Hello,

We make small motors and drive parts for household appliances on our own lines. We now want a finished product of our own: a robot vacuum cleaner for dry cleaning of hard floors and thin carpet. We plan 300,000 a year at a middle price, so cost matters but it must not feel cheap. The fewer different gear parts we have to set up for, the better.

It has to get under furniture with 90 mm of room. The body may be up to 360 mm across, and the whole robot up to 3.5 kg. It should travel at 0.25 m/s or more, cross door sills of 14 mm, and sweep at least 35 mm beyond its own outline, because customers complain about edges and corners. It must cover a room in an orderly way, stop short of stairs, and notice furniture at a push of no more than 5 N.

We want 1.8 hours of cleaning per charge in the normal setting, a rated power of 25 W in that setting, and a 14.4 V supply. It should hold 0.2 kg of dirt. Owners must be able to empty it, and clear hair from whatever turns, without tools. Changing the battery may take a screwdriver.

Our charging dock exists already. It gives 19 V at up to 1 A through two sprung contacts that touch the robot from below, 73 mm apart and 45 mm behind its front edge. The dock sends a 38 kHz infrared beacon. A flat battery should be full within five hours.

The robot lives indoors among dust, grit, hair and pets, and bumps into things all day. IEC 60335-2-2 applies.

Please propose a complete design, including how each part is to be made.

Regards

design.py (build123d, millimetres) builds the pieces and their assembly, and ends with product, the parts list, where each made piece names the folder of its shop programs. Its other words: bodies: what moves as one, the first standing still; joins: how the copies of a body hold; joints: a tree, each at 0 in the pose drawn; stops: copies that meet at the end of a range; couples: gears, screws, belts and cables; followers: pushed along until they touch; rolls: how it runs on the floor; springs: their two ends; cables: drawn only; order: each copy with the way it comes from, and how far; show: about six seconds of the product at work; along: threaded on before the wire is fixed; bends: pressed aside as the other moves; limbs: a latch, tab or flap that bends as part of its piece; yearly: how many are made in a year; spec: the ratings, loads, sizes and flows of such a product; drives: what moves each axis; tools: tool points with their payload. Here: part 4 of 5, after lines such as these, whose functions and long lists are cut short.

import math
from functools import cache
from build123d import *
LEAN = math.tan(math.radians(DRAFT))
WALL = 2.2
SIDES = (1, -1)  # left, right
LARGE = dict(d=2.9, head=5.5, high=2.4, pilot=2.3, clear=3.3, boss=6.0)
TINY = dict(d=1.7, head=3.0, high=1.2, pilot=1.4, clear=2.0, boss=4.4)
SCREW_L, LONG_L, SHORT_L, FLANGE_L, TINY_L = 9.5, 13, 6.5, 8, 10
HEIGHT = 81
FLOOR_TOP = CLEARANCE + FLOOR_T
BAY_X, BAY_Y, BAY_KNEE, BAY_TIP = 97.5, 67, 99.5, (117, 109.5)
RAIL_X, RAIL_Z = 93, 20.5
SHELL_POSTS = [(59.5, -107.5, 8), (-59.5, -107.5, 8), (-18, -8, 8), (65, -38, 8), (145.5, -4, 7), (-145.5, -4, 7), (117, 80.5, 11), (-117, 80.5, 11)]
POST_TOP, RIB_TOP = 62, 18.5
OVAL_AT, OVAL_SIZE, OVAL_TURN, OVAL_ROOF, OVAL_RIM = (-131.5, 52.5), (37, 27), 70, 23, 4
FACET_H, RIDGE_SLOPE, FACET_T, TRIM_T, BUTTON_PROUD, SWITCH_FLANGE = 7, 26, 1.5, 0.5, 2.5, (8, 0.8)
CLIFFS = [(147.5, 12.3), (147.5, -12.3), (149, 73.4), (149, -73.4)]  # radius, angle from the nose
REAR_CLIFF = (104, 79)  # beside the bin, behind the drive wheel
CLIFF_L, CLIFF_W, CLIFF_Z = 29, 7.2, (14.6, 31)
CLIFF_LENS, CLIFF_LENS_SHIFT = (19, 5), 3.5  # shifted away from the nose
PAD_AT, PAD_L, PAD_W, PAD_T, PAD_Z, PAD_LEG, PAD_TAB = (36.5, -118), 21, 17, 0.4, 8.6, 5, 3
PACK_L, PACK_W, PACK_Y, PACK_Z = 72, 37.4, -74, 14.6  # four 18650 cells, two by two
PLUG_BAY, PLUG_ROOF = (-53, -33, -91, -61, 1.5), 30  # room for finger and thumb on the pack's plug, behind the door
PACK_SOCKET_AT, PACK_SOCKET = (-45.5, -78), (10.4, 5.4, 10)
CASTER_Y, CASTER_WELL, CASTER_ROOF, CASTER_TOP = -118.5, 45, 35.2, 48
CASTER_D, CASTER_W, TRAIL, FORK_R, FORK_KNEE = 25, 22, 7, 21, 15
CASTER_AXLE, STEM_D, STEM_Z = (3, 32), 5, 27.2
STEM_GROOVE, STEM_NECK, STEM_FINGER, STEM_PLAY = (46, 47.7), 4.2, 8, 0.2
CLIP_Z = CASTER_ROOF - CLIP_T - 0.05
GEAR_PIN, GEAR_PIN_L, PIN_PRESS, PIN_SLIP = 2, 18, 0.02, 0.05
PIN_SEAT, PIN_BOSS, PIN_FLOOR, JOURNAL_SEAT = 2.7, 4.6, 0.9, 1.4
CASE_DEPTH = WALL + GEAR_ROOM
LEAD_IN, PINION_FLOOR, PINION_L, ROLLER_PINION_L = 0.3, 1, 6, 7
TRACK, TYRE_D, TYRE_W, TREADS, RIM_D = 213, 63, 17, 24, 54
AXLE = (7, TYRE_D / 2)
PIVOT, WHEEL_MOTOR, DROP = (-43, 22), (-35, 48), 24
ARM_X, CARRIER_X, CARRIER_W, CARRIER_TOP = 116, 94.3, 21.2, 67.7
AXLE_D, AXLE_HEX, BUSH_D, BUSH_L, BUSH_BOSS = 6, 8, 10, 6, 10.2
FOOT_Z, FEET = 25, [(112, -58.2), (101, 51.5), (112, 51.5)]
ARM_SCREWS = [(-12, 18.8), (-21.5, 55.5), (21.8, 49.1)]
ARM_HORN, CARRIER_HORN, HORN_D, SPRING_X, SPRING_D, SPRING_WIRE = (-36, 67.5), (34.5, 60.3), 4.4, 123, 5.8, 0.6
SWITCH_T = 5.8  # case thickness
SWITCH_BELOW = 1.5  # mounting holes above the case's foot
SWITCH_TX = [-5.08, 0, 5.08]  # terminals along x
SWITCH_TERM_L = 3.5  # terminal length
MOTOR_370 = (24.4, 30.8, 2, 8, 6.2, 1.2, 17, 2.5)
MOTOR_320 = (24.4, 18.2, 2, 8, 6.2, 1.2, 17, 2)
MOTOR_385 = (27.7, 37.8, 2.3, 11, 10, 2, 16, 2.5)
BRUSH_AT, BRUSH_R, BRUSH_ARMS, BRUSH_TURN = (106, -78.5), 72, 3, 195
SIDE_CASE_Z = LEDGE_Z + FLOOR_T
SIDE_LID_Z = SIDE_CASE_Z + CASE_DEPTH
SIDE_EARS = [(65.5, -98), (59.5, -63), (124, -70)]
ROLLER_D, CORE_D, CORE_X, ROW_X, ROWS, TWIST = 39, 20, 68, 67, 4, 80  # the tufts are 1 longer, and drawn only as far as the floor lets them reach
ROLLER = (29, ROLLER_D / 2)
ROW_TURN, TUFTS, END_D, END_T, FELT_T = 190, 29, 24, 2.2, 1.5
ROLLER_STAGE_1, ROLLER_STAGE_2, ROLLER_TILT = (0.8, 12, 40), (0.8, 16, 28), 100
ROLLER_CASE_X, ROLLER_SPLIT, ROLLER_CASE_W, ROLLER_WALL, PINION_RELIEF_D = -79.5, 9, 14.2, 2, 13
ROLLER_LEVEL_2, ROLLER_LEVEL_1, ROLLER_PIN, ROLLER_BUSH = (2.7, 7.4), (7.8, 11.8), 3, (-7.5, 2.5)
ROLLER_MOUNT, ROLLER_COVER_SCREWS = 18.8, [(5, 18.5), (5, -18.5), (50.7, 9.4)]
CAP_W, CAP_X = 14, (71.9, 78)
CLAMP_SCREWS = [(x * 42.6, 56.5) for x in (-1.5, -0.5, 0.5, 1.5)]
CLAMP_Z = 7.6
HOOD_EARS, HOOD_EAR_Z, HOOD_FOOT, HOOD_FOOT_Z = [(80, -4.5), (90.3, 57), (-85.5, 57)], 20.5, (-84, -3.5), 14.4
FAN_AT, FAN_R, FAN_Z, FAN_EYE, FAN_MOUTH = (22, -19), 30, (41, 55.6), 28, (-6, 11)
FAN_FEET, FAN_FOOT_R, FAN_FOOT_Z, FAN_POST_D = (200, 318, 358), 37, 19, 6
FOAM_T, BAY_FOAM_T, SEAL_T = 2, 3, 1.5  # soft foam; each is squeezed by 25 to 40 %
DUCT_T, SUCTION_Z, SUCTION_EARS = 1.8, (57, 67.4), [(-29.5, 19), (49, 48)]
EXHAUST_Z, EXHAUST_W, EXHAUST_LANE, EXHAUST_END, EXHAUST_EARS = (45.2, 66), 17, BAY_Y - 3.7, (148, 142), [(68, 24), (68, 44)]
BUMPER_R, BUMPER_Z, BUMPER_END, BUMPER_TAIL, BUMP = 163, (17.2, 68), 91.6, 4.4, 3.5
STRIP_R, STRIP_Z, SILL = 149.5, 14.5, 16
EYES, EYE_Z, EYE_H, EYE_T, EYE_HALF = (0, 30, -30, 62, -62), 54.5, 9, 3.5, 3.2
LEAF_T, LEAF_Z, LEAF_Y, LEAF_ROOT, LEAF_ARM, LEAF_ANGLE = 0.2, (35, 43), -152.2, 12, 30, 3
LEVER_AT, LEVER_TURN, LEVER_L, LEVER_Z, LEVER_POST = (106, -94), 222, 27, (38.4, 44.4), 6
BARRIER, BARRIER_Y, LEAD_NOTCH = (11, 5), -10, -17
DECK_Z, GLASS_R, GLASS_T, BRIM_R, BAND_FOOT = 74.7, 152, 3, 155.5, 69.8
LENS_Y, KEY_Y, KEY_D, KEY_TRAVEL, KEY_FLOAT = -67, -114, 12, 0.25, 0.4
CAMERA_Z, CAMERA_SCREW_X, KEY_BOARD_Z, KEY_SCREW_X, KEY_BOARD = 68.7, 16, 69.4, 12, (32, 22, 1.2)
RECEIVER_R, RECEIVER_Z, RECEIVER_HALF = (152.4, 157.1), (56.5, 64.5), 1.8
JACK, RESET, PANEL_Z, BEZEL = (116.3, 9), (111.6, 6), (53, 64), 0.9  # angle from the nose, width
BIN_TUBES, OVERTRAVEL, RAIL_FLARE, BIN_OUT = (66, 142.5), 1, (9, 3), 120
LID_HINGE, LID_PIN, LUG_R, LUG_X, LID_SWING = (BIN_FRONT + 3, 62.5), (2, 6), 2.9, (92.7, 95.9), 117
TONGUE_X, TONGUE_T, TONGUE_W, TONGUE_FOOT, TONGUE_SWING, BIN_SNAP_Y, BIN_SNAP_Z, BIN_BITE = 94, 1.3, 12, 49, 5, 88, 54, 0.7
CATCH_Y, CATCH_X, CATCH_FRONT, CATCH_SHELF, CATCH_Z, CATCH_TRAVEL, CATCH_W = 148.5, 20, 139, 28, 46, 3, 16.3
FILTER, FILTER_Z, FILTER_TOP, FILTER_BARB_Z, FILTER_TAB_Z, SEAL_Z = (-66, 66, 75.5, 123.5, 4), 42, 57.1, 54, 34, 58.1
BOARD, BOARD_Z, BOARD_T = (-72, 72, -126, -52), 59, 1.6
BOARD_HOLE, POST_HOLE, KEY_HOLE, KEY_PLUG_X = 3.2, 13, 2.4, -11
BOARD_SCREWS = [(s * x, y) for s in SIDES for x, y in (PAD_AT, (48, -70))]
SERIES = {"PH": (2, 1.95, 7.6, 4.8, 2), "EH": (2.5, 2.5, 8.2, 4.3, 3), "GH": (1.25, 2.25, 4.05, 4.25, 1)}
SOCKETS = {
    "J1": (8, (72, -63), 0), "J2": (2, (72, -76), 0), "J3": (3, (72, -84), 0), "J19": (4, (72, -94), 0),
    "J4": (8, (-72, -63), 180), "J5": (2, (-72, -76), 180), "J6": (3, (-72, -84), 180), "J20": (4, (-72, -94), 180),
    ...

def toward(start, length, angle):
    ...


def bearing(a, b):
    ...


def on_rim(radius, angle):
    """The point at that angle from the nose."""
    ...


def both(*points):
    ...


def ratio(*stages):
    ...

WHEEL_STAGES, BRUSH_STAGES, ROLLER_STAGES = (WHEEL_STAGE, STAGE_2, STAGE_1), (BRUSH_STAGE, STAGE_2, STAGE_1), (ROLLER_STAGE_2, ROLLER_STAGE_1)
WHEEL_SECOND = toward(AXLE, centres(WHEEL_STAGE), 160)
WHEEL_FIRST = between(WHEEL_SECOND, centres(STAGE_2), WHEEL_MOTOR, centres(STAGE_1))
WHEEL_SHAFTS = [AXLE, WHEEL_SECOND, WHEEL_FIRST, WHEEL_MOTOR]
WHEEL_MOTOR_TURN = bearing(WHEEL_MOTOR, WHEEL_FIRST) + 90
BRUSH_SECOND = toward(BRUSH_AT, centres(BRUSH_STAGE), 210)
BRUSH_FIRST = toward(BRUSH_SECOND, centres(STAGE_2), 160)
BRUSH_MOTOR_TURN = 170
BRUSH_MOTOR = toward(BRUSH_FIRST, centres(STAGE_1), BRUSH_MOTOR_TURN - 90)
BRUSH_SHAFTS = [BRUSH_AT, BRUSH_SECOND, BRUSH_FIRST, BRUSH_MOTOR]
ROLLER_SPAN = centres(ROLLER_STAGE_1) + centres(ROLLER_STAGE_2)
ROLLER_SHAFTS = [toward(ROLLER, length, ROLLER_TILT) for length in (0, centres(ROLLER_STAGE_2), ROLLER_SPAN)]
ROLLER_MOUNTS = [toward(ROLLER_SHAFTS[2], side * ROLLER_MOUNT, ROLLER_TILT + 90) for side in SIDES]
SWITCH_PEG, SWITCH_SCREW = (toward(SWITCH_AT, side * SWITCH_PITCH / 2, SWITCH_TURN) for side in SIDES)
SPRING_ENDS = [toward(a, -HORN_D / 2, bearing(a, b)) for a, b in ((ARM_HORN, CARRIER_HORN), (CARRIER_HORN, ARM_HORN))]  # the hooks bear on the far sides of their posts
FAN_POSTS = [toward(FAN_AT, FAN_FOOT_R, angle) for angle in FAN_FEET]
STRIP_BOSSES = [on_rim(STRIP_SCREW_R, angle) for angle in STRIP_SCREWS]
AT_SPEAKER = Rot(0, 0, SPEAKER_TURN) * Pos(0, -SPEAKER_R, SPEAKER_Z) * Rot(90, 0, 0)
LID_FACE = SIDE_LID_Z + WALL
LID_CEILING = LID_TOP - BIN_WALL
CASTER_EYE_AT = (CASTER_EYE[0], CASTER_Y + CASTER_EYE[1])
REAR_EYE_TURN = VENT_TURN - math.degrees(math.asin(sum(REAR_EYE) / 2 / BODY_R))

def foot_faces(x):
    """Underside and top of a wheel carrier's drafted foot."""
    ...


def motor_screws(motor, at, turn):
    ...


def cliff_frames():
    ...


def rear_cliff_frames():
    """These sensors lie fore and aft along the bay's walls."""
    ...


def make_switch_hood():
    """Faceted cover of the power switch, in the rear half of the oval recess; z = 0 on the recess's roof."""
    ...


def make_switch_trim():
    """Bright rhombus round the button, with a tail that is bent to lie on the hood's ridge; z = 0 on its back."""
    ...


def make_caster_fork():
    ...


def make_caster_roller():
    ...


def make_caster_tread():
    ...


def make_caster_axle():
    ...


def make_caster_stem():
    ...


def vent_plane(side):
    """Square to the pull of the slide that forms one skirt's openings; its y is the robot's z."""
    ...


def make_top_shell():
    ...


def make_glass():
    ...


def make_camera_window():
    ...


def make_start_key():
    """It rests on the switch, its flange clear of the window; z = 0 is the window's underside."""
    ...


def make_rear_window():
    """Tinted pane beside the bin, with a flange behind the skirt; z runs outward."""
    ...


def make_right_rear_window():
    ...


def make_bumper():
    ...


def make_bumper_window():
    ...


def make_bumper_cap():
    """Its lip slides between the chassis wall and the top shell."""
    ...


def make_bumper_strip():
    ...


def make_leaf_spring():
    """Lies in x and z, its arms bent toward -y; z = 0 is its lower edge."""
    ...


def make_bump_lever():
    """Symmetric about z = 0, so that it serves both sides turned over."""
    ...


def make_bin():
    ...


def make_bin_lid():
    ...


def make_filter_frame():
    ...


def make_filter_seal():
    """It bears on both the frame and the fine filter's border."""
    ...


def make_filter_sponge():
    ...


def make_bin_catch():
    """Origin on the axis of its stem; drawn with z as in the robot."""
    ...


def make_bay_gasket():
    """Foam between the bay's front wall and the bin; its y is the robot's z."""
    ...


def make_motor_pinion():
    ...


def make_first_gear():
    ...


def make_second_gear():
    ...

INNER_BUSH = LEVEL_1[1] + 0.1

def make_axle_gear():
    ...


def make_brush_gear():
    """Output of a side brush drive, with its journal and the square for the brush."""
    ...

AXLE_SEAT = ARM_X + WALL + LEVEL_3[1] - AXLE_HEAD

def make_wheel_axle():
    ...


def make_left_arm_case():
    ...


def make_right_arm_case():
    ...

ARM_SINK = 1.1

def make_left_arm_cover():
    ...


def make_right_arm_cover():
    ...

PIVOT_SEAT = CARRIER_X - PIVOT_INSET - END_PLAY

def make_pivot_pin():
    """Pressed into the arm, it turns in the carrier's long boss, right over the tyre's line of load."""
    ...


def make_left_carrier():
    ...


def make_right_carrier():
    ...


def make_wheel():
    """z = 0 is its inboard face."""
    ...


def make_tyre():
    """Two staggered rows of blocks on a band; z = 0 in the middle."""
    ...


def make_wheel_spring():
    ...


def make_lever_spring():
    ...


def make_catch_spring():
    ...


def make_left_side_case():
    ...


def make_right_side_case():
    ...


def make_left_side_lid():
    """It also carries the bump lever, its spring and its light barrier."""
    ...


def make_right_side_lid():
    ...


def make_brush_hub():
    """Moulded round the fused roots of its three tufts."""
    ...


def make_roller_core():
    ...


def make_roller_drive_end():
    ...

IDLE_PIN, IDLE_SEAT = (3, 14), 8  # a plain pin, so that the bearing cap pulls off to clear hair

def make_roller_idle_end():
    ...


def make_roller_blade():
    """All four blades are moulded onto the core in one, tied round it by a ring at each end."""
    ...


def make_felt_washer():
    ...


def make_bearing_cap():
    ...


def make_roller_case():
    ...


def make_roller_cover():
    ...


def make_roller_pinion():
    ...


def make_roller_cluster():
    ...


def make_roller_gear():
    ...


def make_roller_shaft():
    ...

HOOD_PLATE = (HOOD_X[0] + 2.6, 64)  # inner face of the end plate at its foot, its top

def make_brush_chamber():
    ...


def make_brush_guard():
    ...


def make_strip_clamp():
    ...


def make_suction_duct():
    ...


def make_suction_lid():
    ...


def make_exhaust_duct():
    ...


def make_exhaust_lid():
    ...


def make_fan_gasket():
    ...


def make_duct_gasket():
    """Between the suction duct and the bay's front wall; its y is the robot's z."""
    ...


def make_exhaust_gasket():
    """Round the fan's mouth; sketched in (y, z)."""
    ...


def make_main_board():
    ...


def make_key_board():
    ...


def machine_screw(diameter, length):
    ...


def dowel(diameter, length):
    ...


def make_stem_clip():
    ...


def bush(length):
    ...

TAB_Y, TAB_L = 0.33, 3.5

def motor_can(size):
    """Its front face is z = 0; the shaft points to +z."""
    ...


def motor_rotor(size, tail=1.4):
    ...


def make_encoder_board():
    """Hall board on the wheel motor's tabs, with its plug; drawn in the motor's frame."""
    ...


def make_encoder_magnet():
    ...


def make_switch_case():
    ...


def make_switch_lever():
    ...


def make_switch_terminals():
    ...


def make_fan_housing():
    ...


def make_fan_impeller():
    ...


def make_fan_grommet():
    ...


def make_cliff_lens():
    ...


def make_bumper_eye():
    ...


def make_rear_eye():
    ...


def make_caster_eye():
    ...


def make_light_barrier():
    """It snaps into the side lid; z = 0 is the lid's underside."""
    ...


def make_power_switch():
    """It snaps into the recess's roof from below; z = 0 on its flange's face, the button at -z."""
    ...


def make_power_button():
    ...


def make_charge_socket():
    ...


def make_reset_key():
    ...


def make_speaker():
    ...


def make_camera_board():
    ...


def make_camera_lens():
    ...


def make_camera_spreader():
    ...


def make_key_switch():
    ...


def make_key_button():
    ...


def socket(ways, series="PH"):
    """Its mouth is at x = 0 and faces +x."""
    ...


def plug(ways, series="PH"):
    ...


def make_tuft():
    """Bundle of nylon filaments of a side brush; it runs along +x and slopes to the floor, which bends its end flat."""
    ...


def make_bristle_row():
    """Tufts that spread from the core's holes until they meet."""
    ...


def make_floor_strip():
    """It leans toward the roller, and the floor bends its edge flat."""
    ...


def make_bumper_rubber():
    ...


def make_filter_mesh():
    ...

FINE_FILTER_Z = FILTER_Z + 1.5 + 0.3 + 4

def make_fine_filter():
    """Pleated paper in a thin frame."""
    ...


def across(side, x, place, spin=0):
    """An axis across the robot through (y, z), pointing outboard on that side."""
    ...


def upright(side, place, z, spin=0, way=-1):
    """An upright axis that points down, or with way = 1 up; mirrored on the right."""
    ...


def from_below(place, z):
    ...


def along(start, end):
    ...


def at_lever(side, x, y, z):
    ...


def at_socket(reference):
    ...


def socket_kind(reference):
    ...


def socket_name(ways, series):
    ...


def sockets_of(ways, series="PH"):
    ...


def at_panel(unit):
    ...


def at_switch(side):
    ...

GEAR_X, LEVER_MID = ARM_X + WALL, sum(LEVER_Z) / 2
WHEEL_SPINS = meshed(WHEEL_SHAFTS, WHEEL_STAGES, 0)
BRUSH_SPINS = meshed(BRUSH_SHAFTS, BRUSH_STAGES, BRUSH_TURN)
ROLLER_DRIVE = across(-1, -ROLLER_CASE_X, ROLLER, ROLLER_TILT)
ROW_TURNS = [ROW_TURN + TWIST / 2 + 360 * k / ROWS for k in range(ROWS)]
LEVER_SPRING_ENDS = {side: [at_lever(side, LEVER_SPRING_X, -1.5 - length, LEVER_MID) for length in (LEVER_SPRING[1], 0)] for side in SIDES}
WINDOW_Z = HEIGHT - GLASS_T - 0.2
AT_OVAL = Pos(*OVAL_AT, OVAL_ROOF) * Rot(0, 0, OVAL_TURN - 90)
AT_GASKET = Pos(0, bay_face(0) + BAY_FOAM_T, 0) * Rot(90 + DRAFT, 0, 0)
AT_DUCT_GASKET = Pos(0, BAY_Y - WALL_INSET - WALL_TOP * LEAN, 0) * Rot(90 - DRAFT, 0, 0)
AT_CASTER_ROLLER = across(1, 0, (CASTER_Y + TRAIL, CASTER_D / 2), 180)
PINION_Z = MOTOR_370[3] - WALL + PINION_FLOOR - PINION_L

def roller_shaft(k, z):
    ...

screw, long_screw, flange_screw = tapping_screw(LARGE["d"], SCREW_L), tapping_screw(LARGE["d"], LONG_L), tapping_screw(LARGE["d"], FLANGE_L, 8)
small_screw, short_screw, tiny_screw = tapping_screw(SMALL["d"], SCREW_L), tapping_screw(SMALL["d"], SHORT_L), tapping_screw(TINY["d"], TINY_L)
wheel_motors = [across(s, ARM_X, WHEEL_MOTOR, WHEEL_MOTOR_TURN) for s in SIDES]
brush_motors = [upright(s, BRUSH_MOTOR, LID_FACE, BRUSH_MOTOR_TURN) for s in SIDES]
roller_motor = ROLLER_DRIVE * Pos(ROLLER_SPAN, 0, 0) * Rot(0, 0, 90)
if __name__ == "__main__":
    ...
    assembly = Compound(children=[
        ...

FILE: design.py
        *[frame * Pos(math.copysign(CLIFF_LENS_SHIFT, angle), 0) * make_cliff_lens() for frame, (_, angle) in zip(cliff_frames(), CLIFFS)],  # Cliff lens
        *[frame * Pos(-s * CLIFF_LENS_SHIFT, 0) * make_cliff_lens() for s, frame in zip(SIDES, rear_cliff_frames())],  # Cliff lens
        AT_OVAL * make_power_switch(),  # Power switch-1
        AT_OVAL * make_power_button(),  # Power button-1
        AT_OVAL * make_switch_hood(),  # Switch hood-1
        AT_OVAL * Pos(0, 0, -FACET_H) * make_switch_trim(),  # Switch trim-1
        AT_SPEAKER * make_speaker(),  # Speaker-1
        Pos(0, CASTER_Y, 0) * make_caster_fork(),  # Caster fork-1
        AT_CASTER_ROLLER * make_caster_roller(),  # Caster roller-1
        AT_CASTER_ROLLER * make_caster_tread(),  # Caster tread-1
        across(1, CASTER_AXLE[1] / 2, (CASTER_Y + TRAIL, CASTER_D / 2)) * make_caster_axle(),  # Caster axle-1
        Pos(0, CASTER_Y, STEM_Z - STEM_PLAY) * make_caster_stem(),  # Caster stem-1
        Pos(0, CASTER_Y, CLIP_Z) * make_stem_clip(),  # Stem clip-1
        Pos(*CASTER_EYE_AT, CASTER_ROOF + WALL) * make_caster_eye(),  # Caster sensor-1

        Pos(CARRIER_X, 0, 0) * make_left_carrier(),  # Left carrier-1
        Pos(-CARRIER_X, 0, 0) * make_right_carrier(),  # Right carrier-1
        *[Pos(x, y, foot_faces(abs(x))[1]) * screw for x, y in both(*FEET)],  # Carrier screw
        Pos(ARM_X, 0, 0) * make_left_arm_case(),  # Left arm case-1
        Pos(-ARM_X, 0, 0) * make_right_arm_case(),  # Right arm case-1
        Pos(ARM_X + CASE_DEPTH, 0, 0) * make_left_arm_cover(),  # Left arm cover-1
        Pos(-ARM_X - CASE_DEPTH, 0, 0) * make_right_arm_cover(),  # Right arm cover-1
        *[across(s, ARM_X + CASE_DEPTH + WALL - ARM_SINK, place) * small_screw for s in SIDES for place in ARM_SCREWS],  # Arm screw
        *[across(-s, -PIVOT_SEAT, PIVOT) * make_pivot_pin() for s in SIDES],  # Pivot pin
        *[along(*[(s * SPRING_X, *end) for end in SPRING_ENDS]) * make_wheel_spring() for s in SIDES],  # Wheel spring
        *[at_switch(s) * make_switch_case() for s in SIDES],  # Drop switch
        *[at_switch(s) * make_switch_lever() for s in SIDES],  # Drop lever
        *[at_switch(s) * make_switch_terminals() for s in SIDES],  # Drop terminals
        *[across(-s, SWITCH_T - CARRIER_X, SWITCH_SCREW) * tiny_screw for s in SIDES],  # Switch screw
        *[place * motor_can(MOTOR_370) for place in wheel_motors],  # Wheel motor
        *[place * motor_rotor(MOTOR_370, 5) for place in wheel_motors],  # Wheel rotor
        *[place * make_encoder_board() for place in wheel_motors],  # Encoder board
        *[place * make_encoder_magnet() for place in wheel_motors],  # Encoder magnet
        *[across(s, GEAR_X, place) * machine_screw(2.5, 5) for s in SIDES for place in motor_screws(MOTOR_370, WHEEL_MOTOR, WHEEL_MOTOR_TURN)],  # Motor screw
        *[across(s, GEAR_X + PINION_Z, WHEEL_MOTOR, WHEEL_SPINS[3]) * make_motor_pinion() for s in SIDES],  # Motor pinion
        *[across(s, GEAR_X, WHEEL_FIRST, WHEEL_SPINS[2]) * make_first_gear() for s in SIDES],  # First gear
        *[across(s, GEAR_X, WHEEL_SECOND, WHEEL_SPINS[1]) * make_second_gear() for s in SIDES],  # Second gear
        *[across(s, GEAR_X - PIN_SEAT, place) * dowel(GEAR_PIN, GEAR_PIN_L) for s in SIDES for place in WHEEL_SHAFTS[1:3]],  # Gear pin
        *[across(s, GEAR_X, AXLE) * make_axle_gear() for s in SIDES],  # Axle gear
        *[across(s, AXLE_SEAT, AXLE) * make_wheel_axle() for s in SIDES],  # Wheel axle
        *[across(s, x, AXLE) * bush(BUSH_L) for s in SIDES for x in (ARM_X - BUSH_BOSS, GEAR_X + INNER_BUSH - BUSH_L)],  # Axle bush
        *[across(s, (TRACK - TYRE_W) / 2, AXLE) * make_wheel() for s in SIDES],  # Wheel
        *[across(s, TRACK / 2, AXLE) * make_tyre() for s in SIDES],  # Tyre

        Pos(0, 0, SIDE_CASE_Z) * make_left_side_case(),  # Left side case-1
        Pos(0, 0, SIDE_CASE_Z) * make_right_side_case(),  # Right side case-1
        Pos(0, 0, SIDE_LID_Z) * make_left_side_lid(),  # Left side lid-1
        Pos(0, 0, SIDE_LID_Z) * make_right_side_lid(),  # Right side lid-1
        *[Pos(*place, LID_FACE) * long_screw for place in both(*SIDE_EARS)],  # Side case screw
        *[place * motor_can(MOTOR_320) for place in brush_motors],  # Brush motor
        *[place * motor_rotor(MOTOR_320) for place in brush_motors],  # Brush rotor
        *[upright(s, place, SIDE_LID_Z) * machine_screw(2, 5) for s in SIDES for place in motor_screws(MOTOR_320, BRUSH_MOTOR, BRUSH_MOTOR_TURN)],  # Brush motor screw
        *[upright(s, BRUSH_MOTOR, SIDE_LID_Z - PINION_Z, BRUSH_SPINS[3]) * make_motor_pinion() for s in SIDES],  # Motor pinion
        *[upright(s, BRUSH_FIRST, SIDE_LID_Z, BRUSH_SPINS[2]) * make_first_gear() for s in SIDES],  # First gear
        *[upright(s, BRUSH_SECOND, SIDE_LID_Z, BRUSH_SPINS[1]) * make_second_gear() for s in SIDES],  # Second gear
        *[upright(s, place, SIDE_CASE_Z + WALL - PIN_SEAT, way=1) * dowel(GEAR_PIN, GEAR_PIN_L) for s in SIDES for place in BRUSH_SHAFTS[1:3]],  # Gear pin
        *[upright(s, BRUSH_AT, SIDE_LID_Z, BRUSH_TURN) * make_brush_gear() for s in SIDES],  # Brush gear
        *[upright(s, BRUSH_AT, 0, BRUSH_TURN, 1) * make_brush_hub() for s in SIDES],  # Brush hub
        *[upright(s, BRUSH_AT, 0, BRUSH_TURN + 360 * k / BRUSH_ARMS, 1) * make_tuft() for s in SIDES for k in range(BRUSH_ARMS)],  # Tuft
        *[upright(s, LEVER_AT, LEVER_MID, LEVER_TURN, s) * make_bump_lever() for s in SIDES],  # Bump lever
        *[Pos(*place, LEVER_Z[1] + 0.15) * flange_screw for place in both(LEVER_AT)],  # Lever screw
        *[along(*LEVER_SPRING_ENDS[s]) * make_lever_spring() for s in SIDES],  # Lever spring
        *[upright(s, at_lever(1, LEVER_L, BARRIER_Y, 0), SIDE_LID_Z, LEVER_TURN, 1) * make_light_barrier() for s in SIDES],  # Light barrier

        Pos() * make_brush_chamber(),  # Brush chamber-1
        *[Pos(*place, HOOD_EAR_Z + WALL) * screw for place in HOOD_EARS],  # Chamber screw
        from_below(HOOD_FOOT, HOOD_FOOT_Z - 2) * screw,  # Chamber screw-4
        ROLLER_DRIVE * make_roller_case(),  # Roller gear case-1
        ROLLER_DRIVE * make_roller_cover(),  # Roller gear cover-1
        *[across(1, HOOD_PLATE[0] - (z - FLOOR_TOP) * LEAN, (y, z)) * screw for y, z in ROLLER_MOUNTS],  # Drive screw
        *[ROLLER_DRIVE * Pos(*place, ROLLER_SPLIT + 2) * short_screw for place in ROLLER_COVER_SCREWS],  # Cover screw
        roller_motor * motor_can(MOTOR_385),  # Roller motor-1
        roller_motor * motor_rotor(MOTOR_385),  # Roller rotor-1
        *[ROLLER_DRIVE * Pos(*place, ROLLER_WALL) * machine_screw(2.5, 5) for place in motor_screws(MOTOR_385, (ROLLER_SPAN, 0), 90)],  # Motor screw
        roller_shaft(2, MOTOR_385[3] + PINION_FLOOR - ROLLER_PINION_L) * make_roller_pinion(),  # Roller pinion-1
        roller_shaft(1, 0) * make_roller_cluster(),  # Roller cluster gear-1
        roller_shaft(1, 0.1) * dowel(ROLLER_PIN, 14),  # Roller gear pin-1
        roller_shaft(0, 0) * make_roller_gear(),  # Roller gear-1
        roller_shaft(0, ROLLER_BUSH[0]) * bush(ROLLER_BUSH[1] - ROLLER_BUSH[0]),  # Roller bush-1
        across(1, ROLLER_CASE_X - ROLLER_BUSH[0] + 0.1, ROLLER, ROW_TURNS[0]) * make_roller_shaft(),  # Roller shaft-1
        across(1, 0, ROLLER, ROW_TURNS[0]) * make_roller_core(),  # Roller core-1
        across(1, 0, ROLLER, ROW_TURNS[0]) * make_roller_blade(),  # Roller blade-1
        across(1, -CORE_X, ROLLER, ROW_TURNS[0]) * make_roller_drive_end(),  # Roller drive end-1
        across(-1, -CORE_X, ROLLER, ROW_TURNS[0]) * make_roller_idle_end(),  # Roller idle end-1
        across(1, CORE_X + END_T - IDLE_SEAT, ROLLER) * dowel(*IDLE_PIN),  # Idle pin-1
        *[across(s, CORE_X + END_T, ROLLER) * make_felt_washer() for s in SIDES],  # Felt washer
        across(1, CAP_X[0], ROLLER) * make_bearing_cap(),  # Bearing cap-1
        *[across(1, 0, ROLLER, turn) * make_bristle_row() for turn in ROW_TURNS],  # Bristle row
        Pos() * make_brush_guard(),  # Brush guard-1
        Pos() * make_floor_strip(),  # Floor strip-1
        Pos() * make_strip_clamp(),  # Strip clamp-1
        *[from_below(place, CLAMP_Z + 1.3) * short_screw for place in CLAMP_SCREWS],  # Clamp screw

        Pos(*FAN_AT) * make_fan_housing(),  # Fan housing-1
        Pos(*FAN_AT) * make_fan_impeller(),  # Fan impeller-1
        *[Pos(*place, FAN_FOOT_Z) * make_fan_grommet() for place in FAN_POSTS],  # Fan grommet
        *[Pos(*place, FAN_FOOT_Z + 4.6) * flange_screw for place in FAN_POSTS],  # Fan screw
        Pos(*FAN_AT, SUCTION_Z[0] - FOAM_T) * make_fan_gasket(),  # Fan gasket-1
        AT_DUCT_GASKET * make_duct_gasket(),  # Duct gasket-1
        across(1, FAN_AT[0] + FAN_R, (0, 0)) * make_exhaust_gasket(),  # Exhaust gasket-1
        Pos() * make_suction_duct(),  # Suction duct-1
        Pos() * make_suction_lid(),  # Suction duct lid-1
        Pos() * make_exhaust_duct(),  # Exhaust duct-1
        Pos() * make_exhaust_lid(),  # Exhaust duct lid-1
        *[Pos(*place, SUCTION_Z[0] + WALL) * screw for place in SUCTION_EARS],  # Duct screw
        *[Pos(*place, EXHAUST_Z[1]) * screw for place in EXHAUST_EARS],  # Duct screw
        AT_GASKET * make_bay_gasket(),  # Bay gasket-1

        Pos(0, 0, BOARD_Z) * make_main_board(),  # Main board-1
        *[Pos(*place, BOARD_Z + BOARD_T) * screw for place in BOARD_SCREWS],  # Board screw
        *[at_socket(reference) * socket(2) for reference in sockets_of(2)],  # Socket 2-way
        *[at_socket(reference) * socket(3) for reference in sockets_of(3)],  # Socket 3-way
        *[at_socket(reference) * socket(4) for reference in sockets_of(4)],  # Socket 4-way
        *[at_socket(reference) * socket(5) for reference in sockets_of(5)],  # Socket 5-way
        *[at_socket(reference) * socket(6) for reference in sockets_of(6)],  # Socket 6-way
        *[at_socket(reference) * socket(8) for reference in sockets_of(8)],  # Socket 8-way
        *[at_socket(reference) * socket(2, "EH") for reference in sockets_of(2, "EH")],  # Socket EH 2-way
        *[at_socket(reference) * socket(2, "GH") for reference in sockets_of(2, "GH")],  # Socket GH 2-way
        *[at_socket(reference) * socket(5, "GH") for reference in sockets_of(5, "GH")],  # Socket GH 5-way
        *[at_socket(reference) * plug(2) for reference in sockets_of(2)],  # Plug 2-way
        *[at_socket(reference) * plug(3) for reference in sockets_of(3)],  # Plug 3-way
        *[at_socket(reference) * plug(4) for reference in sockets_of(4)],  # Plug 4-way
        *[at_socket(reference) * plug(5) for reference in sockets_of(5)],  # Plug 5-way
        *[at_socket(reference) * plug(6) for reference in sockets_of(6)],  # Plug 6-way
        *[at_socket(reference) * plug(8) for reference in sockets_of(8)],  # Plug 8-way
        *[at_socket(reference) * plug(2, "EH") for reference in sockets_of(2, "EH")],  # Plug EH 2-way

        *[at_socket(reference) * plug(2, "GH") for reference in sockets_of(2, "GH")],  # Plug GH 2-way
        *[at_socket(reference) * plug(5, "GH") for reference in sockets_of(5, "GH")],  # Plug GH 5-way

        Pos() * make_top_shell(),  # Top shell-1
        *[from_below(post[:2], POST_TOP - WALL) * screw for post in SHELL_POSTS],  # Shell screw
        Pos(0, 0, HEIGHT - GLASS_T) * make_glass(),  # Top glass-1
        Pos(0, 0, WINDOW_Z) * make_camera_window(),  # Camera window-1
        Pos(0, KEY_Y, WINDOW_Z) * make_start_key(),  # Start key-1
        Pos(0, KEY_Y, KEY_BOARD_Z - KEY_BOARD[2]) * make_key_board(),  # Key board-1
        Pos(0, KEY_Y, KEY_BOARD_Z) * make_key_switch(),  # Key switch-1
        Pos(0, KEY_Y, KEY_BOARD_Z) * make_key_button(),  # Key switch button-1
        *[from_below(place, KEY_BOARD_Z - KEY_BOARD[2]) * short_screw for place in both((KEY_SCREW_X, KEY_Y))],  # Top screw
        Pos(0, LENS_Y, CAMERA_Z) * make_camera_board(),  # Camera board-1
        Pos(0, LENS_Y, CAMERA_Z) * make_camera_lens(),  # Camera lens-1
        Pos(0, LENS_Y, CAMERA_Z) * make_camera_spreader(),  # Camera heat spreader-1
        *[from_below(place, CAMERA_Z - 1.2) * short_screw for place in both((CAMERA_SCREW_X, LENS_Y))],  # Top screw
        vent_plane(1).location * make_rear_window(),  # Left rear window-1
        vent_plane(-1).location * make_right_rear_window(),  # Right rear window-1
        *[Rot(0, 0, s * REAR_EYE_TURN) * make_rear_eye() for s in SIDES],  # Rear sensor
        at_panel(JACK) * make_charge_socket(),  # Charge socket-1
        at_panel(RESET) * make_reset_key(),  # Reset key-1

        Pos() * make_bumper(),  # Bumper-1
        Pos() * make_bumper_window(),  # Bumper window-1
        Pos() * make_bumper_cap(),  # Bumper cap-1
        Pos() * make_bumper_rubber(),  # Bumper rubber-1
        Pos() * make_bumper_strip(),  # Bumper strip-1
        *[from_below(place, STRIP_Z + 1.5) * short_screw for place in STRIP_BOSSES],  # Strip screw
        *[Rot(0, 0, angle) * make_bumper_eye() for angle in EYES],  # Obstacle sensor
        Pos(0, LEAF_Y, LEAF_Z[0]) * make_leaf_spring(),  # Leaf spring-1

        Pos() * make_bin(),  # Bin-1
        Pos() * make_bin_lid(),  # Bin lid-1
        *[across(s, LUG_X[1] - LID_PIN[1], LID_HINGE) * dowel(*LID_PIN) for s in SIDES],  # Lid pin
        Pos() * make_filter_frame(),  # Filter frame-1
        Pos(0, 0, SEAL_Z - SEAL_T) * make_filter_seal(),  # Filter seal-1
        Pos(0, 0, FILTER_Z + 1.5) * make_filter_mesh(),  # Filter mesh-1
        Pos(0, 0, FINE_FILTER_Z - 4) * make_filter_sponge(),  # Filter sponge-1
        Pos(0, 0, FINE_FILTER_Z) * make_fine_filter(),  # Fine filter-1
        Pos(0, CATCH_Y, 0) * make_bin_catch(),  # Bin catch-1
        Pos(0, CATCH_Y, CATCH_SHELF + 2) * make_catch_spring(),  # Catch spring-1
        from_below((0, CATCH_Y), CATCH_SHELF) * flange_screw,  # Catch screw-1
    ])


# Wiring

def lead(diameter, colour, *corners):
    """A cable through corners (x, y, z), on the frame unless a body's name follows; bent to 3.3 diameters."""
    points, bodies = [Vector(*c[:3]) for c in corners], [c[3] if len(c) > 3 else "frame" for c in corners]
    ways = [(b - a).normalized() for a, b in zip(points, points[1:])]
    through = [(bodies[0], points[0], ways[0])]
    for body, corner, before, after in zip(bodies[1:], points[1:], ways, ways[1:]):
        setback = 3.3 * diameter * math.tan(math.radians(before.get_angle(after)) / 2)
        through += [(body, corner - before * setback, before), (body, corner + after * setback, after)]
    through.append((bodies[-1], points[-1], ways[-1]))
    return {"d": diameter, "finish": f"{colour} plastic", "through": [[body, [round(v, 2) for v in at], [round(v, 3) for v in way]] for body, at, way in through]}


def from_plug(reference, sideways, straight):
    """The two corners with which a lead leaves its plug."""
    _, (x, y), turn = SOCKETS[reference]
    start = (x + sideways, y) if turn % 180 else (x, y + sideways)
    return [(*toward(start, 2 + length, turn), PLUG_Z) for length in (0, straight)]


def point(place, *local):
    return tuple((place * Pos(*local)).position)


def down_to_cliff(number, height):
    return [point(cliff_frames()[number], 0, 2, z) for z in (height, CLIFF_Z[1])]


PLUG_Z, LOFT = BOARD_Z + BOARD_T + SERIES["PH"][3] / 2, 71.2  # leads cross the wheel housings at this height


def side_leads(side, arm, wheel, brush, bump, side_cliff, front_cliff, receiver):
    """Each unit has a plug of its own, but the rear receiver and the rear cliff sensor share one."""
    flip = lambda *corners: [(side * c[0], *c[1:]) for c in corners]
    encoder = point(across(1, ARM_X, WHEEL_MOTOR, WHEEL_MOTOR_TURN), -8.5, -5.5, -MOTOR_370[1] - 3.1)
    common, contact = (point(at_switch(1), x, -SWITCH_BELOW - SWITCH_TERM_L, SWITCH_T / 2) for x in SWITCH_TX[:2])
    tab_z = LID_FACE + MOTOR_320[1] + 2
    front, rear = ((*toward(BRUSH_MOTOR, TAB_Y * MOTOR_320[0], BRUSH_MOTOR_TURN + turn), tab_z) for turn in (90, -90))
    barrier, beyond = (at_lever(1, LEVER_L - BARRIER[0] / 2 + 1.6, BARRIER_Y, z) for z in (LEVER_Z[0] + 6.6, PLUG_Z))
    eye, onward = (on_rim(sum(RECEIVER_R) / 2 + 0.3, REAR_EYE_TURN + turn) for turn in (-1.2, 1.2))
    tail_x, tail_y = REAR_CLIFF[0] + 2, REAR_CLIFF[1]
    behind, ahead = from_plug(receiver, 0, 6), from_plug(front_cliff, 0, 6)
    return [
        *[lead(1.5, colour, *from_plug(wheel, k - 2, 14 - k), *flip((88 - k, -47 - k, PLUG_Z), (67.5, -47.5 - k, PLUG_Z), (67.5, -47.5 - k, 24), (encoder[0] + k, -41 - k, 24, arm),
                                                                    (encoder[0] + k, *encoder[1:], arm))) for k, colour in ((0.9, "red"), (-0.9, "black"))],
        *[lead(0.8, "white", *from_plug(wheel, way, 4), *flip((end[0], way - 61, z), (*end[:2], z), end)) for way, z, end in ((7, LOFT - 2.1, common), (5, LOFT - 1.3, contact))],
        lead(1, "red", *from_plug(brush, -1, 15), *flip((89, front[1], tab_z - 1), (front[0] + 1.2, front[1], tab_z))),
        lead(1, "black", *from_plug(brush, 1, 18), *flip((92, rear[1], tab_z), (rear[0] + 1.2, rear[1], tab_z))),
        lead(1.4, "grey", *from_plug(bump, 0, 7), *flip((*toward(beyond, 5, -40), PLUG_Z - 8), (*barrier[:2], barrier[2] + 5), barrier)),
        lead(1.6, "grey", *from_plug(side_cliff, 0, 28), *flip((126, -66, PLUG_Z), *down_to_cliff(2, PLUG_Z))),
        lead(1.6, "grey", *ahead, (*ahead[1][:2], 50), *flip(*down_to_cliff(0, 44))),
        lead(1.4, "grey", *behind, (behind[1][0] + 6 * side, -32, LOFT), *flip((108, -20, LOFT), (108, 62, LOFT), (124, 74, LOFT), (*eye, LOFT), (*eye, RECEIVER_Z[1]))),
        # From the receiver it runs on to the rear cliff sensor
        lead(1.2, "grey", *flip((*onward, RECEIVER_Z[1]), (*onward, LOFT), (tail_x, tail_y + 7, LOFT), (tail_x, tail_y, 44), (tail_x, tail_y, CLIFF_Z[1]))),
    ]


def panel_lead(reference, sideways, x, unit, depth, reach):
    back, behind = point(at_panel(unit), 0, 0, -depth), point(at_panel(unit), 0, 0, -depth - reach)
    return lead(1.6, "black", *from_plug(reference, 0, 9 + sideways), (-75, -20 + 2 * sideways, LOFT), (x, -8 + sideways, LOFT), (x, 36 + sideways, LOFT), (x - 10, 44 + 2 * sideways, 66), behind, back)


def roller_lead(side, colour):
    x = ROLLER_CASE_X + MOTOR_385[1] + 2
    y, z = toward(ROLLER_SHAFTS[2], side * TAB_Y * MOTOR_385[0], ROLLER_TILT)
    return lead(1.4, colour, *from_plug("J9", side, 16), (x, -4, z), (x, y - 1.2, z))


def pad_lead(side, colour):
    x, y = side * PAD_AT[0], PAD_AT[1] - PAD_W / 2 - PAD_TAB / 2
    return lead(1.2, colour, *from_plug("J13", side, 5), (SOCKETS["J13"][1][0] + side, -133, 46), (x + 2, -130, 42), (x, y, 26), (x, y, FLOOR_TOP + PAD_T))


def fan_lead(sideways, colour):
    corner = (SOCKETS["J7"][1][0] + sideways, -41, 33 + sideways)
    return lead(1.2, colour, *from_plug("J7", sideways, 9), corner, (*toward(FAN_AT, 16, bearing(FAN_AT, corner)), corner[2]))


def speaker_lead(side, colour):
    apart, low = 0.6 * side, LOFT - 2.1
    behind, terminal = (point(AT_SPEAKER, -2 * side, 9, z) for z in (-9, -0.6))
    return lead(1, colour, *from_plug("J10", side, 17), (-64, -9 + apart, low), (-98.6 + apart, 3 + apart, low), (-98.6 + apart, 28, low), (-112 + apart, 48 + apart, 60), behind, terminal)


def switch_lead(side):
    tab, apart = point(AT_OVAL, 1.7 * side, 0, 15), 0.7 * side
    corners = [(-66, -12 + apart, LOFT), (-98.6 + apart, apart, LOFT), (-98.6 + apart, 34, LOFT), (-101 + apart, 50 + apart, 58), (*tab[:2], 48 - side), tab]
    return lead(1.1, "red", *from_plug("J11", side, 12), *corners)


def key_lead(core, colour):
    """It lies in a loop under the main board, so that its plug is reached with the top shell lifted."""
    x, y, z = KEY_PLUG_X + core, KEY_Y - KEY_BOARD[1] / 2, KEY_BOARD_Z + 0.4
    start = from_plug("J16", 2 * core, 3.5)
    x0, y0, _ = start[1]
    return lead(0.8, colour, *start, (x0, y0, 56.5), (x0, -100, 56.5), (x0, -100, 51), (x0, y0 - 6, 51), (x0, y0 - 6, z), (x, y - 2, z), (x, y, z))


def pack_lead(core, colour):
    """It is long enough to be plugged in with the pack lying outside."""
    x, y, turn, z = PACK_SOCKET_AT[0] + 3 * core, PACK_SOCKET_AT[1], PLUG_BAY[3] - 3, PLUG_ROOF - 4 - 1.6 * core
    return lead(1.3, colour, (x, y, PLUG_ROOF - 6), (x, y, PACK_Z), (x, turn, PACK_Z), (x, turn, z), (-PACK_L / 2, turn, z))


def on_bumper(angle, z, depth=2.4):
    return (*on_rim(BUMPER_R - WALL - depth, angle), z, "bumper")


def bumper_link(start, end):
    return lead(1.2, "grey", *[on_bumper(start + EYE_HALF + (end - start - 2 * EYE_HALF) * k / 3, EYE_Z - 3.5) for k in range(4)])


# Rails: battery 14.4 V (12 to 16.8 V), 1.4 A in use and 2.3 A on boost, by the plug behind its door to J8 (two 2 A contacts a pole, and the thermistor);
#   through a 4 A fuse and a transistor that the power switch (J11) turns on, to the drivers. The 12 V motors are pulsed.
#   Dock 19 V 1 A from the pads (J13) or the charge socket (J12) to a charger chip that needs no controller: 16.8 V, 0.2 A to wake a flat pack, then 0.9 A.
#   Dock or battery, through a diode each, to the 5 V 1 A step-down for camera and sound, which shuts off below 12 V; 3.3 V 0.5 A for logic and sensors.
# Wheel motors, 0.7 A stalled: one H-bridge each, J1 and J4, with Hall encoder and drop switch on the same plug; a wheel that hangs some 15 mm down stops all drives.
# Side brush motors, 0.4 A stalled: low-side MOSFETs with shunts that tell a jam, J2 and J5. Roller motor, which the controller holds to 2 A: MOSFET with a shunt, J9. Fan, 1 A: supply, PWM and speed signal, J7.
# The infrared emitters of cliff, caster and obstacle sensors, 0.12 A together, are pulsed by a low-side MOSFET.
# Controller inputs: light barriers, J3 and J6; front cliff sensors, J19 to J22; rear receivers with the rear cliff sensors, which stop the wheels in reverse, J23 and J24; caster sensor, J14; obstacle sensors, J17; start key, J16; reset key, J18.
# Camera module: 5 V and serial line, J15, the only five-way PH plug, so that no 3.3 V sensor fits it. Speaker: low-pass and amplifier, J10. No brakes and no stop button: the power switch cuts every drive.
CABLES = [
    *side_leads(1, "left arm", "J1", "J2", "J3", "J19", "J21", "J23"), *side_leads(-1, "right arm", "J4", "J5", "J6", "J20", "J22", "J24"),
    *[fan_lead(2 * k - 3, colour) for k, colour in enumerate(("blue", "yellow", "black", "red"))],
    *[pack_lead(k - 1, colour) for k, colour in enumerate(("red", "yellow", "black"))],
    lead(3, "red", *from_plug("J8", 0, 11), *[(PACK_SOCKET_AT[0] + 3.3, y, z) for y, z in ((-41, 52), (PACK_SOCKET_AT[1], 52), (PACK_SOCKET_AT[1], PLUG_ROOF + PACK_SOCKET[2]))]),
    roller_lead(1, "red"), roller_lead(-1, "black"),
    speaker_lead(1, "red"), speaker_lead(-1, "black"), switch_lead(1), switch_lead(-1),
    panel_lead("J12", 2, -102, JACK, 13, 8), panel_lead("J18", -2, -104.5, RESET, 8, 9),
    pad_lead(-1, "red"), pad_lead(1, "black"),
    lead(1.4, "grey", *from_plug("J14", 0, 6), (17, -134, 52), (22, CASTER_EYE_AT[1], 40), (CASTER_EYE_AT[0] + 5.5, CASTER_EYE_AT[1], 40)),
    lead(1.4, "white", *from_plug("J15", 0, 5.5), *[(x, y, 70.5) for x, y in ((20, -133.5), (46, -126), (46, -62), (28, -62), (28, -94))],  # a loop, for the top shell to be lifted
         (10, -94, CAMERA_Z - 0.6), (10, LENS_Y - 12, CAMERA_Z - 0.6)),
    *[key_lead(k - 1.5, colour) for k, colour in enumerate(("red", "black", "white", "blue"))],
    lead(1.6, "black", *from_plug("J17", 0, 6), (*on_rim(141, LEAD_NOTCH), 61), (*on_rim(156.5, LEAD_NOTCH), 60, "bumper"), on_bumper(-8, EYE_Z - 1.7), on_bumper(-EYE_HALF, EYE_Z - 1.7)),
    *[bumper_link(a, b) for a, b in zip(sorted(EYES), sorted(EYES)[1:])],
]

# The product

BLACK, DARK, GLOSS, SILVER, SMOKE, TINT = "#3e3e41 plastic", "#333335 plastic", "#161618 plastic", "#b9b9be paint", "#727783 frosted translucent plastic", "#1a1614 plastic"
IVORY, GREY, LILAC = "#ece8dc plastic", "#b4b4b0 plastic", "#8b8e9b plastic"
UP, DOWN, FORWARD, REARWARD, LEFT, RIGHT = [0, 0, 1], [0, 0, -1], [0, -1, 0], [0, 1, 0], [1, 0, 0], [-1, 0, 0]
HANDS = (("left", "Left", 1, 1), ("right", "Right", -1, 2))  # body's word, piece's word, side, copy number


def copies(name, *numbers):
    return [f"{name}-{n}" for n in numbers]


def made(material, finish, *names, **more):
    return {name: {"folder": name.lower().replace(" ", "_"), "material": material, "finish": finish, **more} for name in names}


def bought(item, material, finish, grams, *names, **more):
    return {name: {"bought": item, "material": material, "finish": finish, "grams": grams, **more} for name in names}


def standard(item, *names, **more):
    return {name: {"bought": item, **more} for name in names}


def motor_threads(size):
    return [{"male": False, "d": size[7], "pitch": {2: 0.4, 2.5: 0.45}[size[7]], "from": [x, 0, 0], "to": [x, 0, -3.8]} for x in (-size[6] / 2, size[6] / 2)]


WHEEL_MOTOR_NAME = "brushed DC motor 370, 12 V 1.5 W, 5600 rpm, with knurled shaft and Hall encoder"
BRUSH_MOTOR_NAME = "brushed DC motor 320, 12 V 1 W, 7000 rpm, with knurled shaft"
ROLLER_MOTOR_NAME = "brushed DC motor 385, 12 V 8 W, 9500 rpm, with knurled shaft and short tabs"
FAN_NAME = "brushless fan motor with centrifugal impeller and volute 60, 14.4 V 14 W, 15000 rpm, with driver and speed signal"
DROP_NAME, KEY_NAME = "subminiature microswitch with lever, 13 x 6, 3 A, PCB", "tactile switch 6 x 6 x 5, surface mount, 1.6 N"
POWER_NAME, CLIFF_NAME = "latching push switch 7 mm, 30 V 5 A", "infrared cliff sensor 3.3 V, emitter and receiver in a clip-in housing"
CAMERA_NAME = "navigation camera module with processor and heat spreader, 5 V 1.5 W"
SOCKET_KINDS = sorted({socket_kind(reference) for reference in SOCKETS})
SOCKET_COPIES = {reference: f"{socket_name(*kind)}-{k}" for kind in SOCKET_KINDS for k, reference in enumerate(sockets_of(*kind), 1)}

PIECES = {
    **made("ABS", BLACK, "Chassis", "Battery door", "Brush guard"),
    **made("ABS", DARK, "Bumper strip", "Strip clamp"),
    **made("ABS", GLOSS, "Wheel", "Brush chamber", "Switch hood"),
    **made("PA6-GF30", GLOSS, "Left carrier", "Right carrier", "Left arm case", "Right arm case", "Left arm cover", "Right arm cover", "Roller gear case", "Roller gear cover"),
    **made("acetal (POM)", DARK, "Left side case", "Right side case", "Left side lid", "Right side lid"),
    **made("ABS", SILVER, "Top shell", "Bumper", "Bumper cap", inside=DARK),
    **made("ABS", GREY, "Suction duct", "Suction duct lid", "Exhaust duct", "Exhaust duct lid"),
    **made("ABS", "#77787c plastic", "Roller core", "Roller drive end", "Roller idle end", "Bin catch", "Filter frame"),
    **made("PC", SMOKE, "Bin", "Bin lid"),
    **made("PC", TINT, "Camera window", "Start key", "Bumper window", "Left rear window", "Right rear window"),
    **made("acetal (POM)", IVORY, "Motor pinion", "Second gear", "Roller pinion", "Roller gear", "Bump lever"),
    **made("acetal (POM)", GLOSS, "Caster fork", "Bearing cap"),
    **made("acetal (POM)", "white plastic", "Caster roller"),
    **made("PA6", IVORY, "First gear", "Axle gear", "Brush gear", "Roller cluster gear"),
    **made("PA6", LILAC, "Brush hub"),
    **made("rubber NR", "#8e909a rubber", "Tyre"),
    **made("TPE", "#3c3c3e rubber", "Roller blade"), **made("TPE", "#1c1c1e rubber", "Caster tread"),
    **made("foam", "black foam", "Bay gasket", "Duct gasket", "Fan gasket", "Exhaust gasket", "Filter seal", "Filter sponge"),
    **made("felt", "grey felt", "Felt washer"),
    **made("cold-heading steel C10C", "zinc steel", "Wheel axle", "Roller shaft", "Pivot pin", "Caster stem", "Caster axle"),
    **made("spring steel", "steel", "Wheel spring", "Lever spring", "Catch spring"),
    **made("stainless spring steel 301", "stainless steel", "Leaf spring", flexible=True),
    **made("brass C260", "nickel", "Charging pad", set=True), **made("brass C260", "chrome", "Switch trim"),
    **made("FR4", "green", "Main board", "Key board"),
    **standard("TAPPING 2.9x9.5", "Carrier screw", "Drive screw", "Duct screw", "Board screw"),
    **standard("TAPPING 2.9x9.5", "Chamber screw", "Shell screw", finish="blackened steel"),
    **standard("TAPPING 2.9x13", "Side case screw"),
    **standard("TAPPING 2.2x9.5", "Door screw", "Arm screw", finish="blackened steel"),
    **standard("TAPPING 2.2x6.5", "Cover screw", "Clamp screw", "Top screw", "Strip screw", finish="blackened steel"),
    **bought("flange-head tapping screw 2.9 x 8", "steel", "blackened steel", 0.9, "Lever screw", "Fan screw", "Catch screw",
             threads=[{"male": True, "d": LARGE["d"], "pitch": -1.3, "from": [0, 0, 0], "to": [0, 0, -FLANGE_L]}]),
    **bought("pan-head tapping screw 1.7 x 10", "steel", "zinc steel", 0.2, "Switch screw",
             threads=[{"male": True, "d": TINY["d"], "pitch": -0.64, "from": [0, 0, 0], "to": [0, 0, -TINY_L]}]),
    **standard("ISO7045 M2.5x5", "Motor screw"), **standard("ISO7045 M2x5", "Brush motor screw"),
    **standard("ISO2338 2x18", "Gear pin"), **standard("ISO2338 3x14", "Roller gear pin", "Idle pin"), **standard("ISO2338 2x6", "Lid pin"), **standard("DIN6799 4", "Stem clip"),
    **bought("sintered bronze bush 6 x 10 x 6", "sintered bronze", "bronze", 2, "Axle bush"),
    **bought("sintered bronze bush 6 x 10 x 10", "sintered bronze", "bronze", 3.3, "Roller bush"),
    **bought(WHEEL_MOTOR_NAME, "steel", "zinc steel", 37, "Wheel motor", threads=motor_threads(MOTOR_370)),
    **bought(WHEEL_MOTOR_NAME, "steel", "steel", 14, "Wheel rotor"),
    **bought(WHEEL_MOTOR_NAME, "FR4", "green", 2, "Encoder board"),
    **bought(WHEEL_MOTOR_NAME, "ferrite", "black", 1.2, "Encoder magnet"),
    **bought(BRUSH_MOTOR_NAME, "steel", "zinc steel", 22, "Brush motor", threads=motor_threads(MOTOR_320)),
    **bought(BRUSH_MOTOR_NAME, "steel", "steel", 7, "Brush rotor"),
    **bought(ROLLER_MOTOR_NAME, "steel", "zinc steel", 54, "Roller motor", threads=motor_threads(MOTOR_385)),
    **bought(ROLLER_MOTOR_NAME, "steel", "steel", 22, "Roller rotor"),
    **bought(FAN_NAME, "PBT", GLOSS, 85, "Fan housing"), **bought(FAN_NAME, "PBT", IVORY, 25, "Fan impeller"),
    **bought("rubber grommet 6 x 8.2 x 10.2", "rubber", "black rubber", 0.2, "Fan grommet"),
    **bought("lithium-ion battery pack 4 x 18650, 14.4 V 3200 mAh, with protection board and thermistor", "lithium-ion cells", "#2f62b5 plastic", 210, "Battery"),
    **bought("snap-in panel socket 3-way, 3 mm pitch, 5 A", "PA66", IVORY, 0.8, "Battery socket"), **bought("crimp plug 3-way, 3 mm pitch, 5 A", "PA66", IVORY, 0.6, "Battery plug"),
    **bought(DROP_NAME, "PBT", GLOSS, 0.45, "Drop switch"), **bought(DROP_NAME, "stainless steel 301", "stainless steel", 0.1, "Drop lever"),
    **bought(DROP_NAME, "brass", "silver-plated", 0.066, "Drop terminals"),
    **bought(KEY_NAME, "PA6", GLOSS, 0.25, "Key switch"), **bought(KEY_NAME, "acetal", GREY, 0.03, "Key switch button"),
    **bought(POWER_NAME, "PA6", GLOSS, 1.5, "Power switch"), **bought(POWER_NAME, "brass", "chrome", 0.8, "Power button"),
    **bought(CLIFF_NAME, "ABS", BLACK, 3, "Cliff sensor"), **bought(CLIFF_NAME, "PC", GLOSS, 0.1, "Cliff lens"),
    **bought("infrared proximity and beacon sensor 3.3 V", "ABS", GLOSS, 1.2, "Obstacle sensor"),
    **bought("infrared beacon receiver 38 kHz, 3.3 V", "ABS", GLOSS, 0.6, "Rear sensor"),
    **bought("reflective infrared sensor 3.3 V", "PC", GLOSS, 0.5, "Caster sensor"),
    **bought("slotted infrared light barrier 3.3 V, snap-in", "PC", GLOSS, 0.5, "Light barrier"),
    **bought("DC socket 5.5 x 2.1, snap-in, 30 V 2 A", "PBT", GLOSS, 1.5, "Charge socket"),
    **bought("recessed reset key, snap-in, 12 V 50 mA", "PBT", GLOSS, 0.7, "Reset key"),
    **bought("voice speaker 27 mm, 8 ohm 0.5 W", "steel", "black", 5.5, "Speaker"),
    **bought(CAMERA_NAME, "FR4", "green", 5, "Camera board"), **bought(CAMERA_NAME, "PC", GLOSS, 2, "Camera lens"), **bought(CAMERA_NAME, "aluminium", "aluminium", 3, "Camera heat spreader"),
    **bought("toughened glass disc 304 x 3 with cut-out, back-painted, on 0.2 adhesive tape", "glass", "white paint", 530, "Top glass"),
    **bought("nylon filament bundle 0.2 x 62", "nylon bristle", "#232324 plastic", 0.4, "Tuft", flexible=True),
    **bought("nylon filament 0.15, cut for 29 stapled tufts 2.5 x 13", "nylon bristle", "#1b1b1c plastic", 2, "Bristle row", flexible=True),
    **bought("nylon strip brush 150 x 14", "nylon bristle", "#141415 plastic", 2, "Floor strip", flexible=True),
    **bought("self-adhesive rubber strip 8 x 0.7", "rubber", "#55565a rubber", 3, "Bumper rubber"),
    **bought("woven stainless steel mesh 0.3", "stainless steel", "stainless steel", 3, "Filter mesh"),
    **bought("pleated fine particle filter 128 x 44 x 9", "filter paper", "white", 7, "Fine filter"),
    **{f"{kind} {socket_name(n, series)}": {"bought": f"JST {series} {n}-way {item}, {SERIES[series][4]} A", "material": "PA66", "finish": IVORY, "grams": round(0.1 * n, 1)}
       for n, series in SOCKET_KINDS for kind, item in (("Socket", "side-entry socket"), ("Plug", "crimp plug"))},
}

BODIES = {
    "frame": ["Chassis-1"],
    "caster": ["Caster fork-1", "Caster axle-1"], "caster roller": ["Caster roller-1", "Caster tread-1"],
    "roller": ["Roller core-1", "Roller drive end-1", "Roller idle end-1", "Idle pin-1", "Roller shaft-1", "Roller gear-1", *copies("Felt washer", 1, 2),
               *copies("Bristle row", 1, 2, 3, 4), "Roller blade-1"],
    "roller cluster": ["Roller cluster gear-1"], "roller rotor": ["Roller rotor-1", "Roller pinion-1"], "fan": ["Fan impeller-1"],
    "bumper": ["Bumper-1", "Bumper window-1", "Bumper cap-1", "Bumper rubber-1", "Bumper strip-1", *copies("Strip screw", *range(1, 8)), *copies("Obstacle sensor", *range(1, 6))],
    "bin": ["Bin-1", "Catch spring-1", *copies("Lid pin", 1, 2)], "catch": ["Bin catch-1", "Catch screw-1"],
    "lid": ["Bin lid-1", "Filter seal-1", "Filter frame-1", "Filter mesh-1", "Filter sponge-1", "Fine filter-1"],
    "start key": ["Start key-1"], "key button": ["Key switch button-1"], "power button": ["Power button-1"],
}


def hinge(name, on, at, axis, moves=None, **more):
    return {"name": name, "type": "hinge", "on": on, "moves": moves or name, "at": list(at), "axis": list(axis), **more}


def slide(name, on, at, axis, travel, **more):
    return {"name": name, "type": "slide", "on": on, "moves": name, "at": list(at), "axis": list(axis), "range": [0, travel], **more}


def gear_couples(joints, stages, pinions, wheels):
    """From the output back to the motor, each pinion follows the wheel that it meshes with."""
    return [{"follows": fast, "drive": slow, "ratio": -ratio(stage), "between": [small, large]} for slow, fast, stage, small, large in zip(joints, joints[1:], stages, pinions, wheels)]


def put(way, travel, *names, **more):
    return {"put": list(names), "from": list(way), "travel": travel, **more}


def group(name, first, *steps):
    return {"group": name, "steps": [{"put": first if isinstance(first, list) else [first]}, *steps]}


def radial(angle, way=1):
    return [*on_rim(way, angle), 0]


JOINTS = [
    hinge("caster", "frame", (0, CASTER_Y, CASTER_ROOF), UP), hinge("caster roller", "caster", (0, CASTER_Y + TRAIL, CASTER_D / 2), LEFT),
    *[hinge(name, "frame", (ROLLER_CASE_X, *place), LEFT) for name, place in zip(("roller", "roller cluster", "roller rotor"), ROLLER_SHAFTS)],
    hinge("fan", "frame", (*FAN_AT, FAN_Z[0]), DOWN),
    slide("bumper", "frame", (0, -BUMPER_R, LEAF_Z[0]), REARWARD, BUMP),
    slide("bin", "frame", (0, BAY_Y, RAIL_Z), REARWARD, BIN_OUT, comes_out=True, after={"catch": CATCH_TRAVEL}, holds_by=["Bin catch-1", "Top shell-1"]),
    slide("catch", "bin", (0, CATCH_Y, CATCH_Z), DOWN, CATCH_TRAVEL),
    hinge("lid", "bin", (0, *LID_HINGE), LEFT, range=[0, LID_SWING], after={"catch": CATCH_TRAVEL, "bin": BIN_OUT, "left tongue": TONGUE_SWING, "right tongue": TONGUE_SWING}, holds_by=["Bin lid-1", "Bin-1"]),
    slide("start key", "frame", (0, KEY_Y, HEIGHT), DOWN, KEY_TRAVEL, range=[-KEY_FLOAT, KEY_TRAVEL]), slide("key button", "frame", (0, KEY_Y, KEY_BOARD_Z), DOWN, KEY_TRAVEL),
    slide("power button", "frame", (*OVAL_AT, OVAL_ROOF), UP, 2),
]
LIMBS = [{"name": f"{hand} tongue", "of": "Bin lid-1", "at": [side * (TONGUE_X + TONGUE_T / 2), BIN_SNAP_Y, LID_CEILING], "axis": [0, -side, 0], "range": [0, TONGUE_SWING],
          "after": {"catch": CATCH_TRAVEL, "bin": BIN_OUT},
          "box": [[x, BIN_SNAP_Y + way * (TONGUE_W / 2 + 0.2), z] for x, way, z in zip(sorted((side * (TONGUE_X - 0.5), side * BAY_X)), (-1, 1), (TONGUE_FOOT - 1, LID_CEILING - 0.3))]}
         for hand, _, side, _ in HANDS]
COUPLES = gear_couples(["roller", "roller cluster", "roller rotor"], ROLLER_STAGES, ["Roller cluster gear-1", "Roller pinion-1"], ["Roller gear-1", "Roller cluster gear-1"])
FOLLOWERS = [{"joint": "key button", "between": ["Key switch button-1", "Start key-1"], "toward": -1}]
STOPS = [
    {"joint": "bumper", "at": 0, "between": ["Bumper strip-1", "Chassis-1"]}, {"joint": "bumper", "at": BUMP, "between": ["Bumper-1", "Chassis-1"]},
    {"joint": "catch", "at": 0, "between": ["Catch screw-1", "Bin-1"]}, {"joint": "catch", "at": CATCH_TRAVEL, "between": ["Bin catch-1", "Bin-1"]},
    {"joint": "lid", "at": 0, "between": ["Bin lid-1", "Bin-1"]}, {"joint": "lid", "at": LID_SWING, "between": ["Bin lid-1", "Bin-1"]},
]
SPRINGS = [{"copy": "Catch spring-1", "from": ["bin", [0, CATCH_Y, CATCH_SHELF + 2]], "to": ["catch", [0, CATCH_Y, CATCH_Z]]}]
BENDS = [["Leaf spring-1", "Bumper-1"]]
# At the joint: motor torque x ratio x about 0.92 a stage
DRIVES = [
    {"joint": "roller", "by": ["Roller motor-1", "Roller rotor-1"], "rated": 0.039, "peak": 0.11, "speed": 8100},  # its peak is that of the 2 A limit
    {"joint": "fan", "by": ["Fan housing-1", "Fan impeller-1"], "rated": 0.006, "peak": 0.014, "speed": 90000},
]
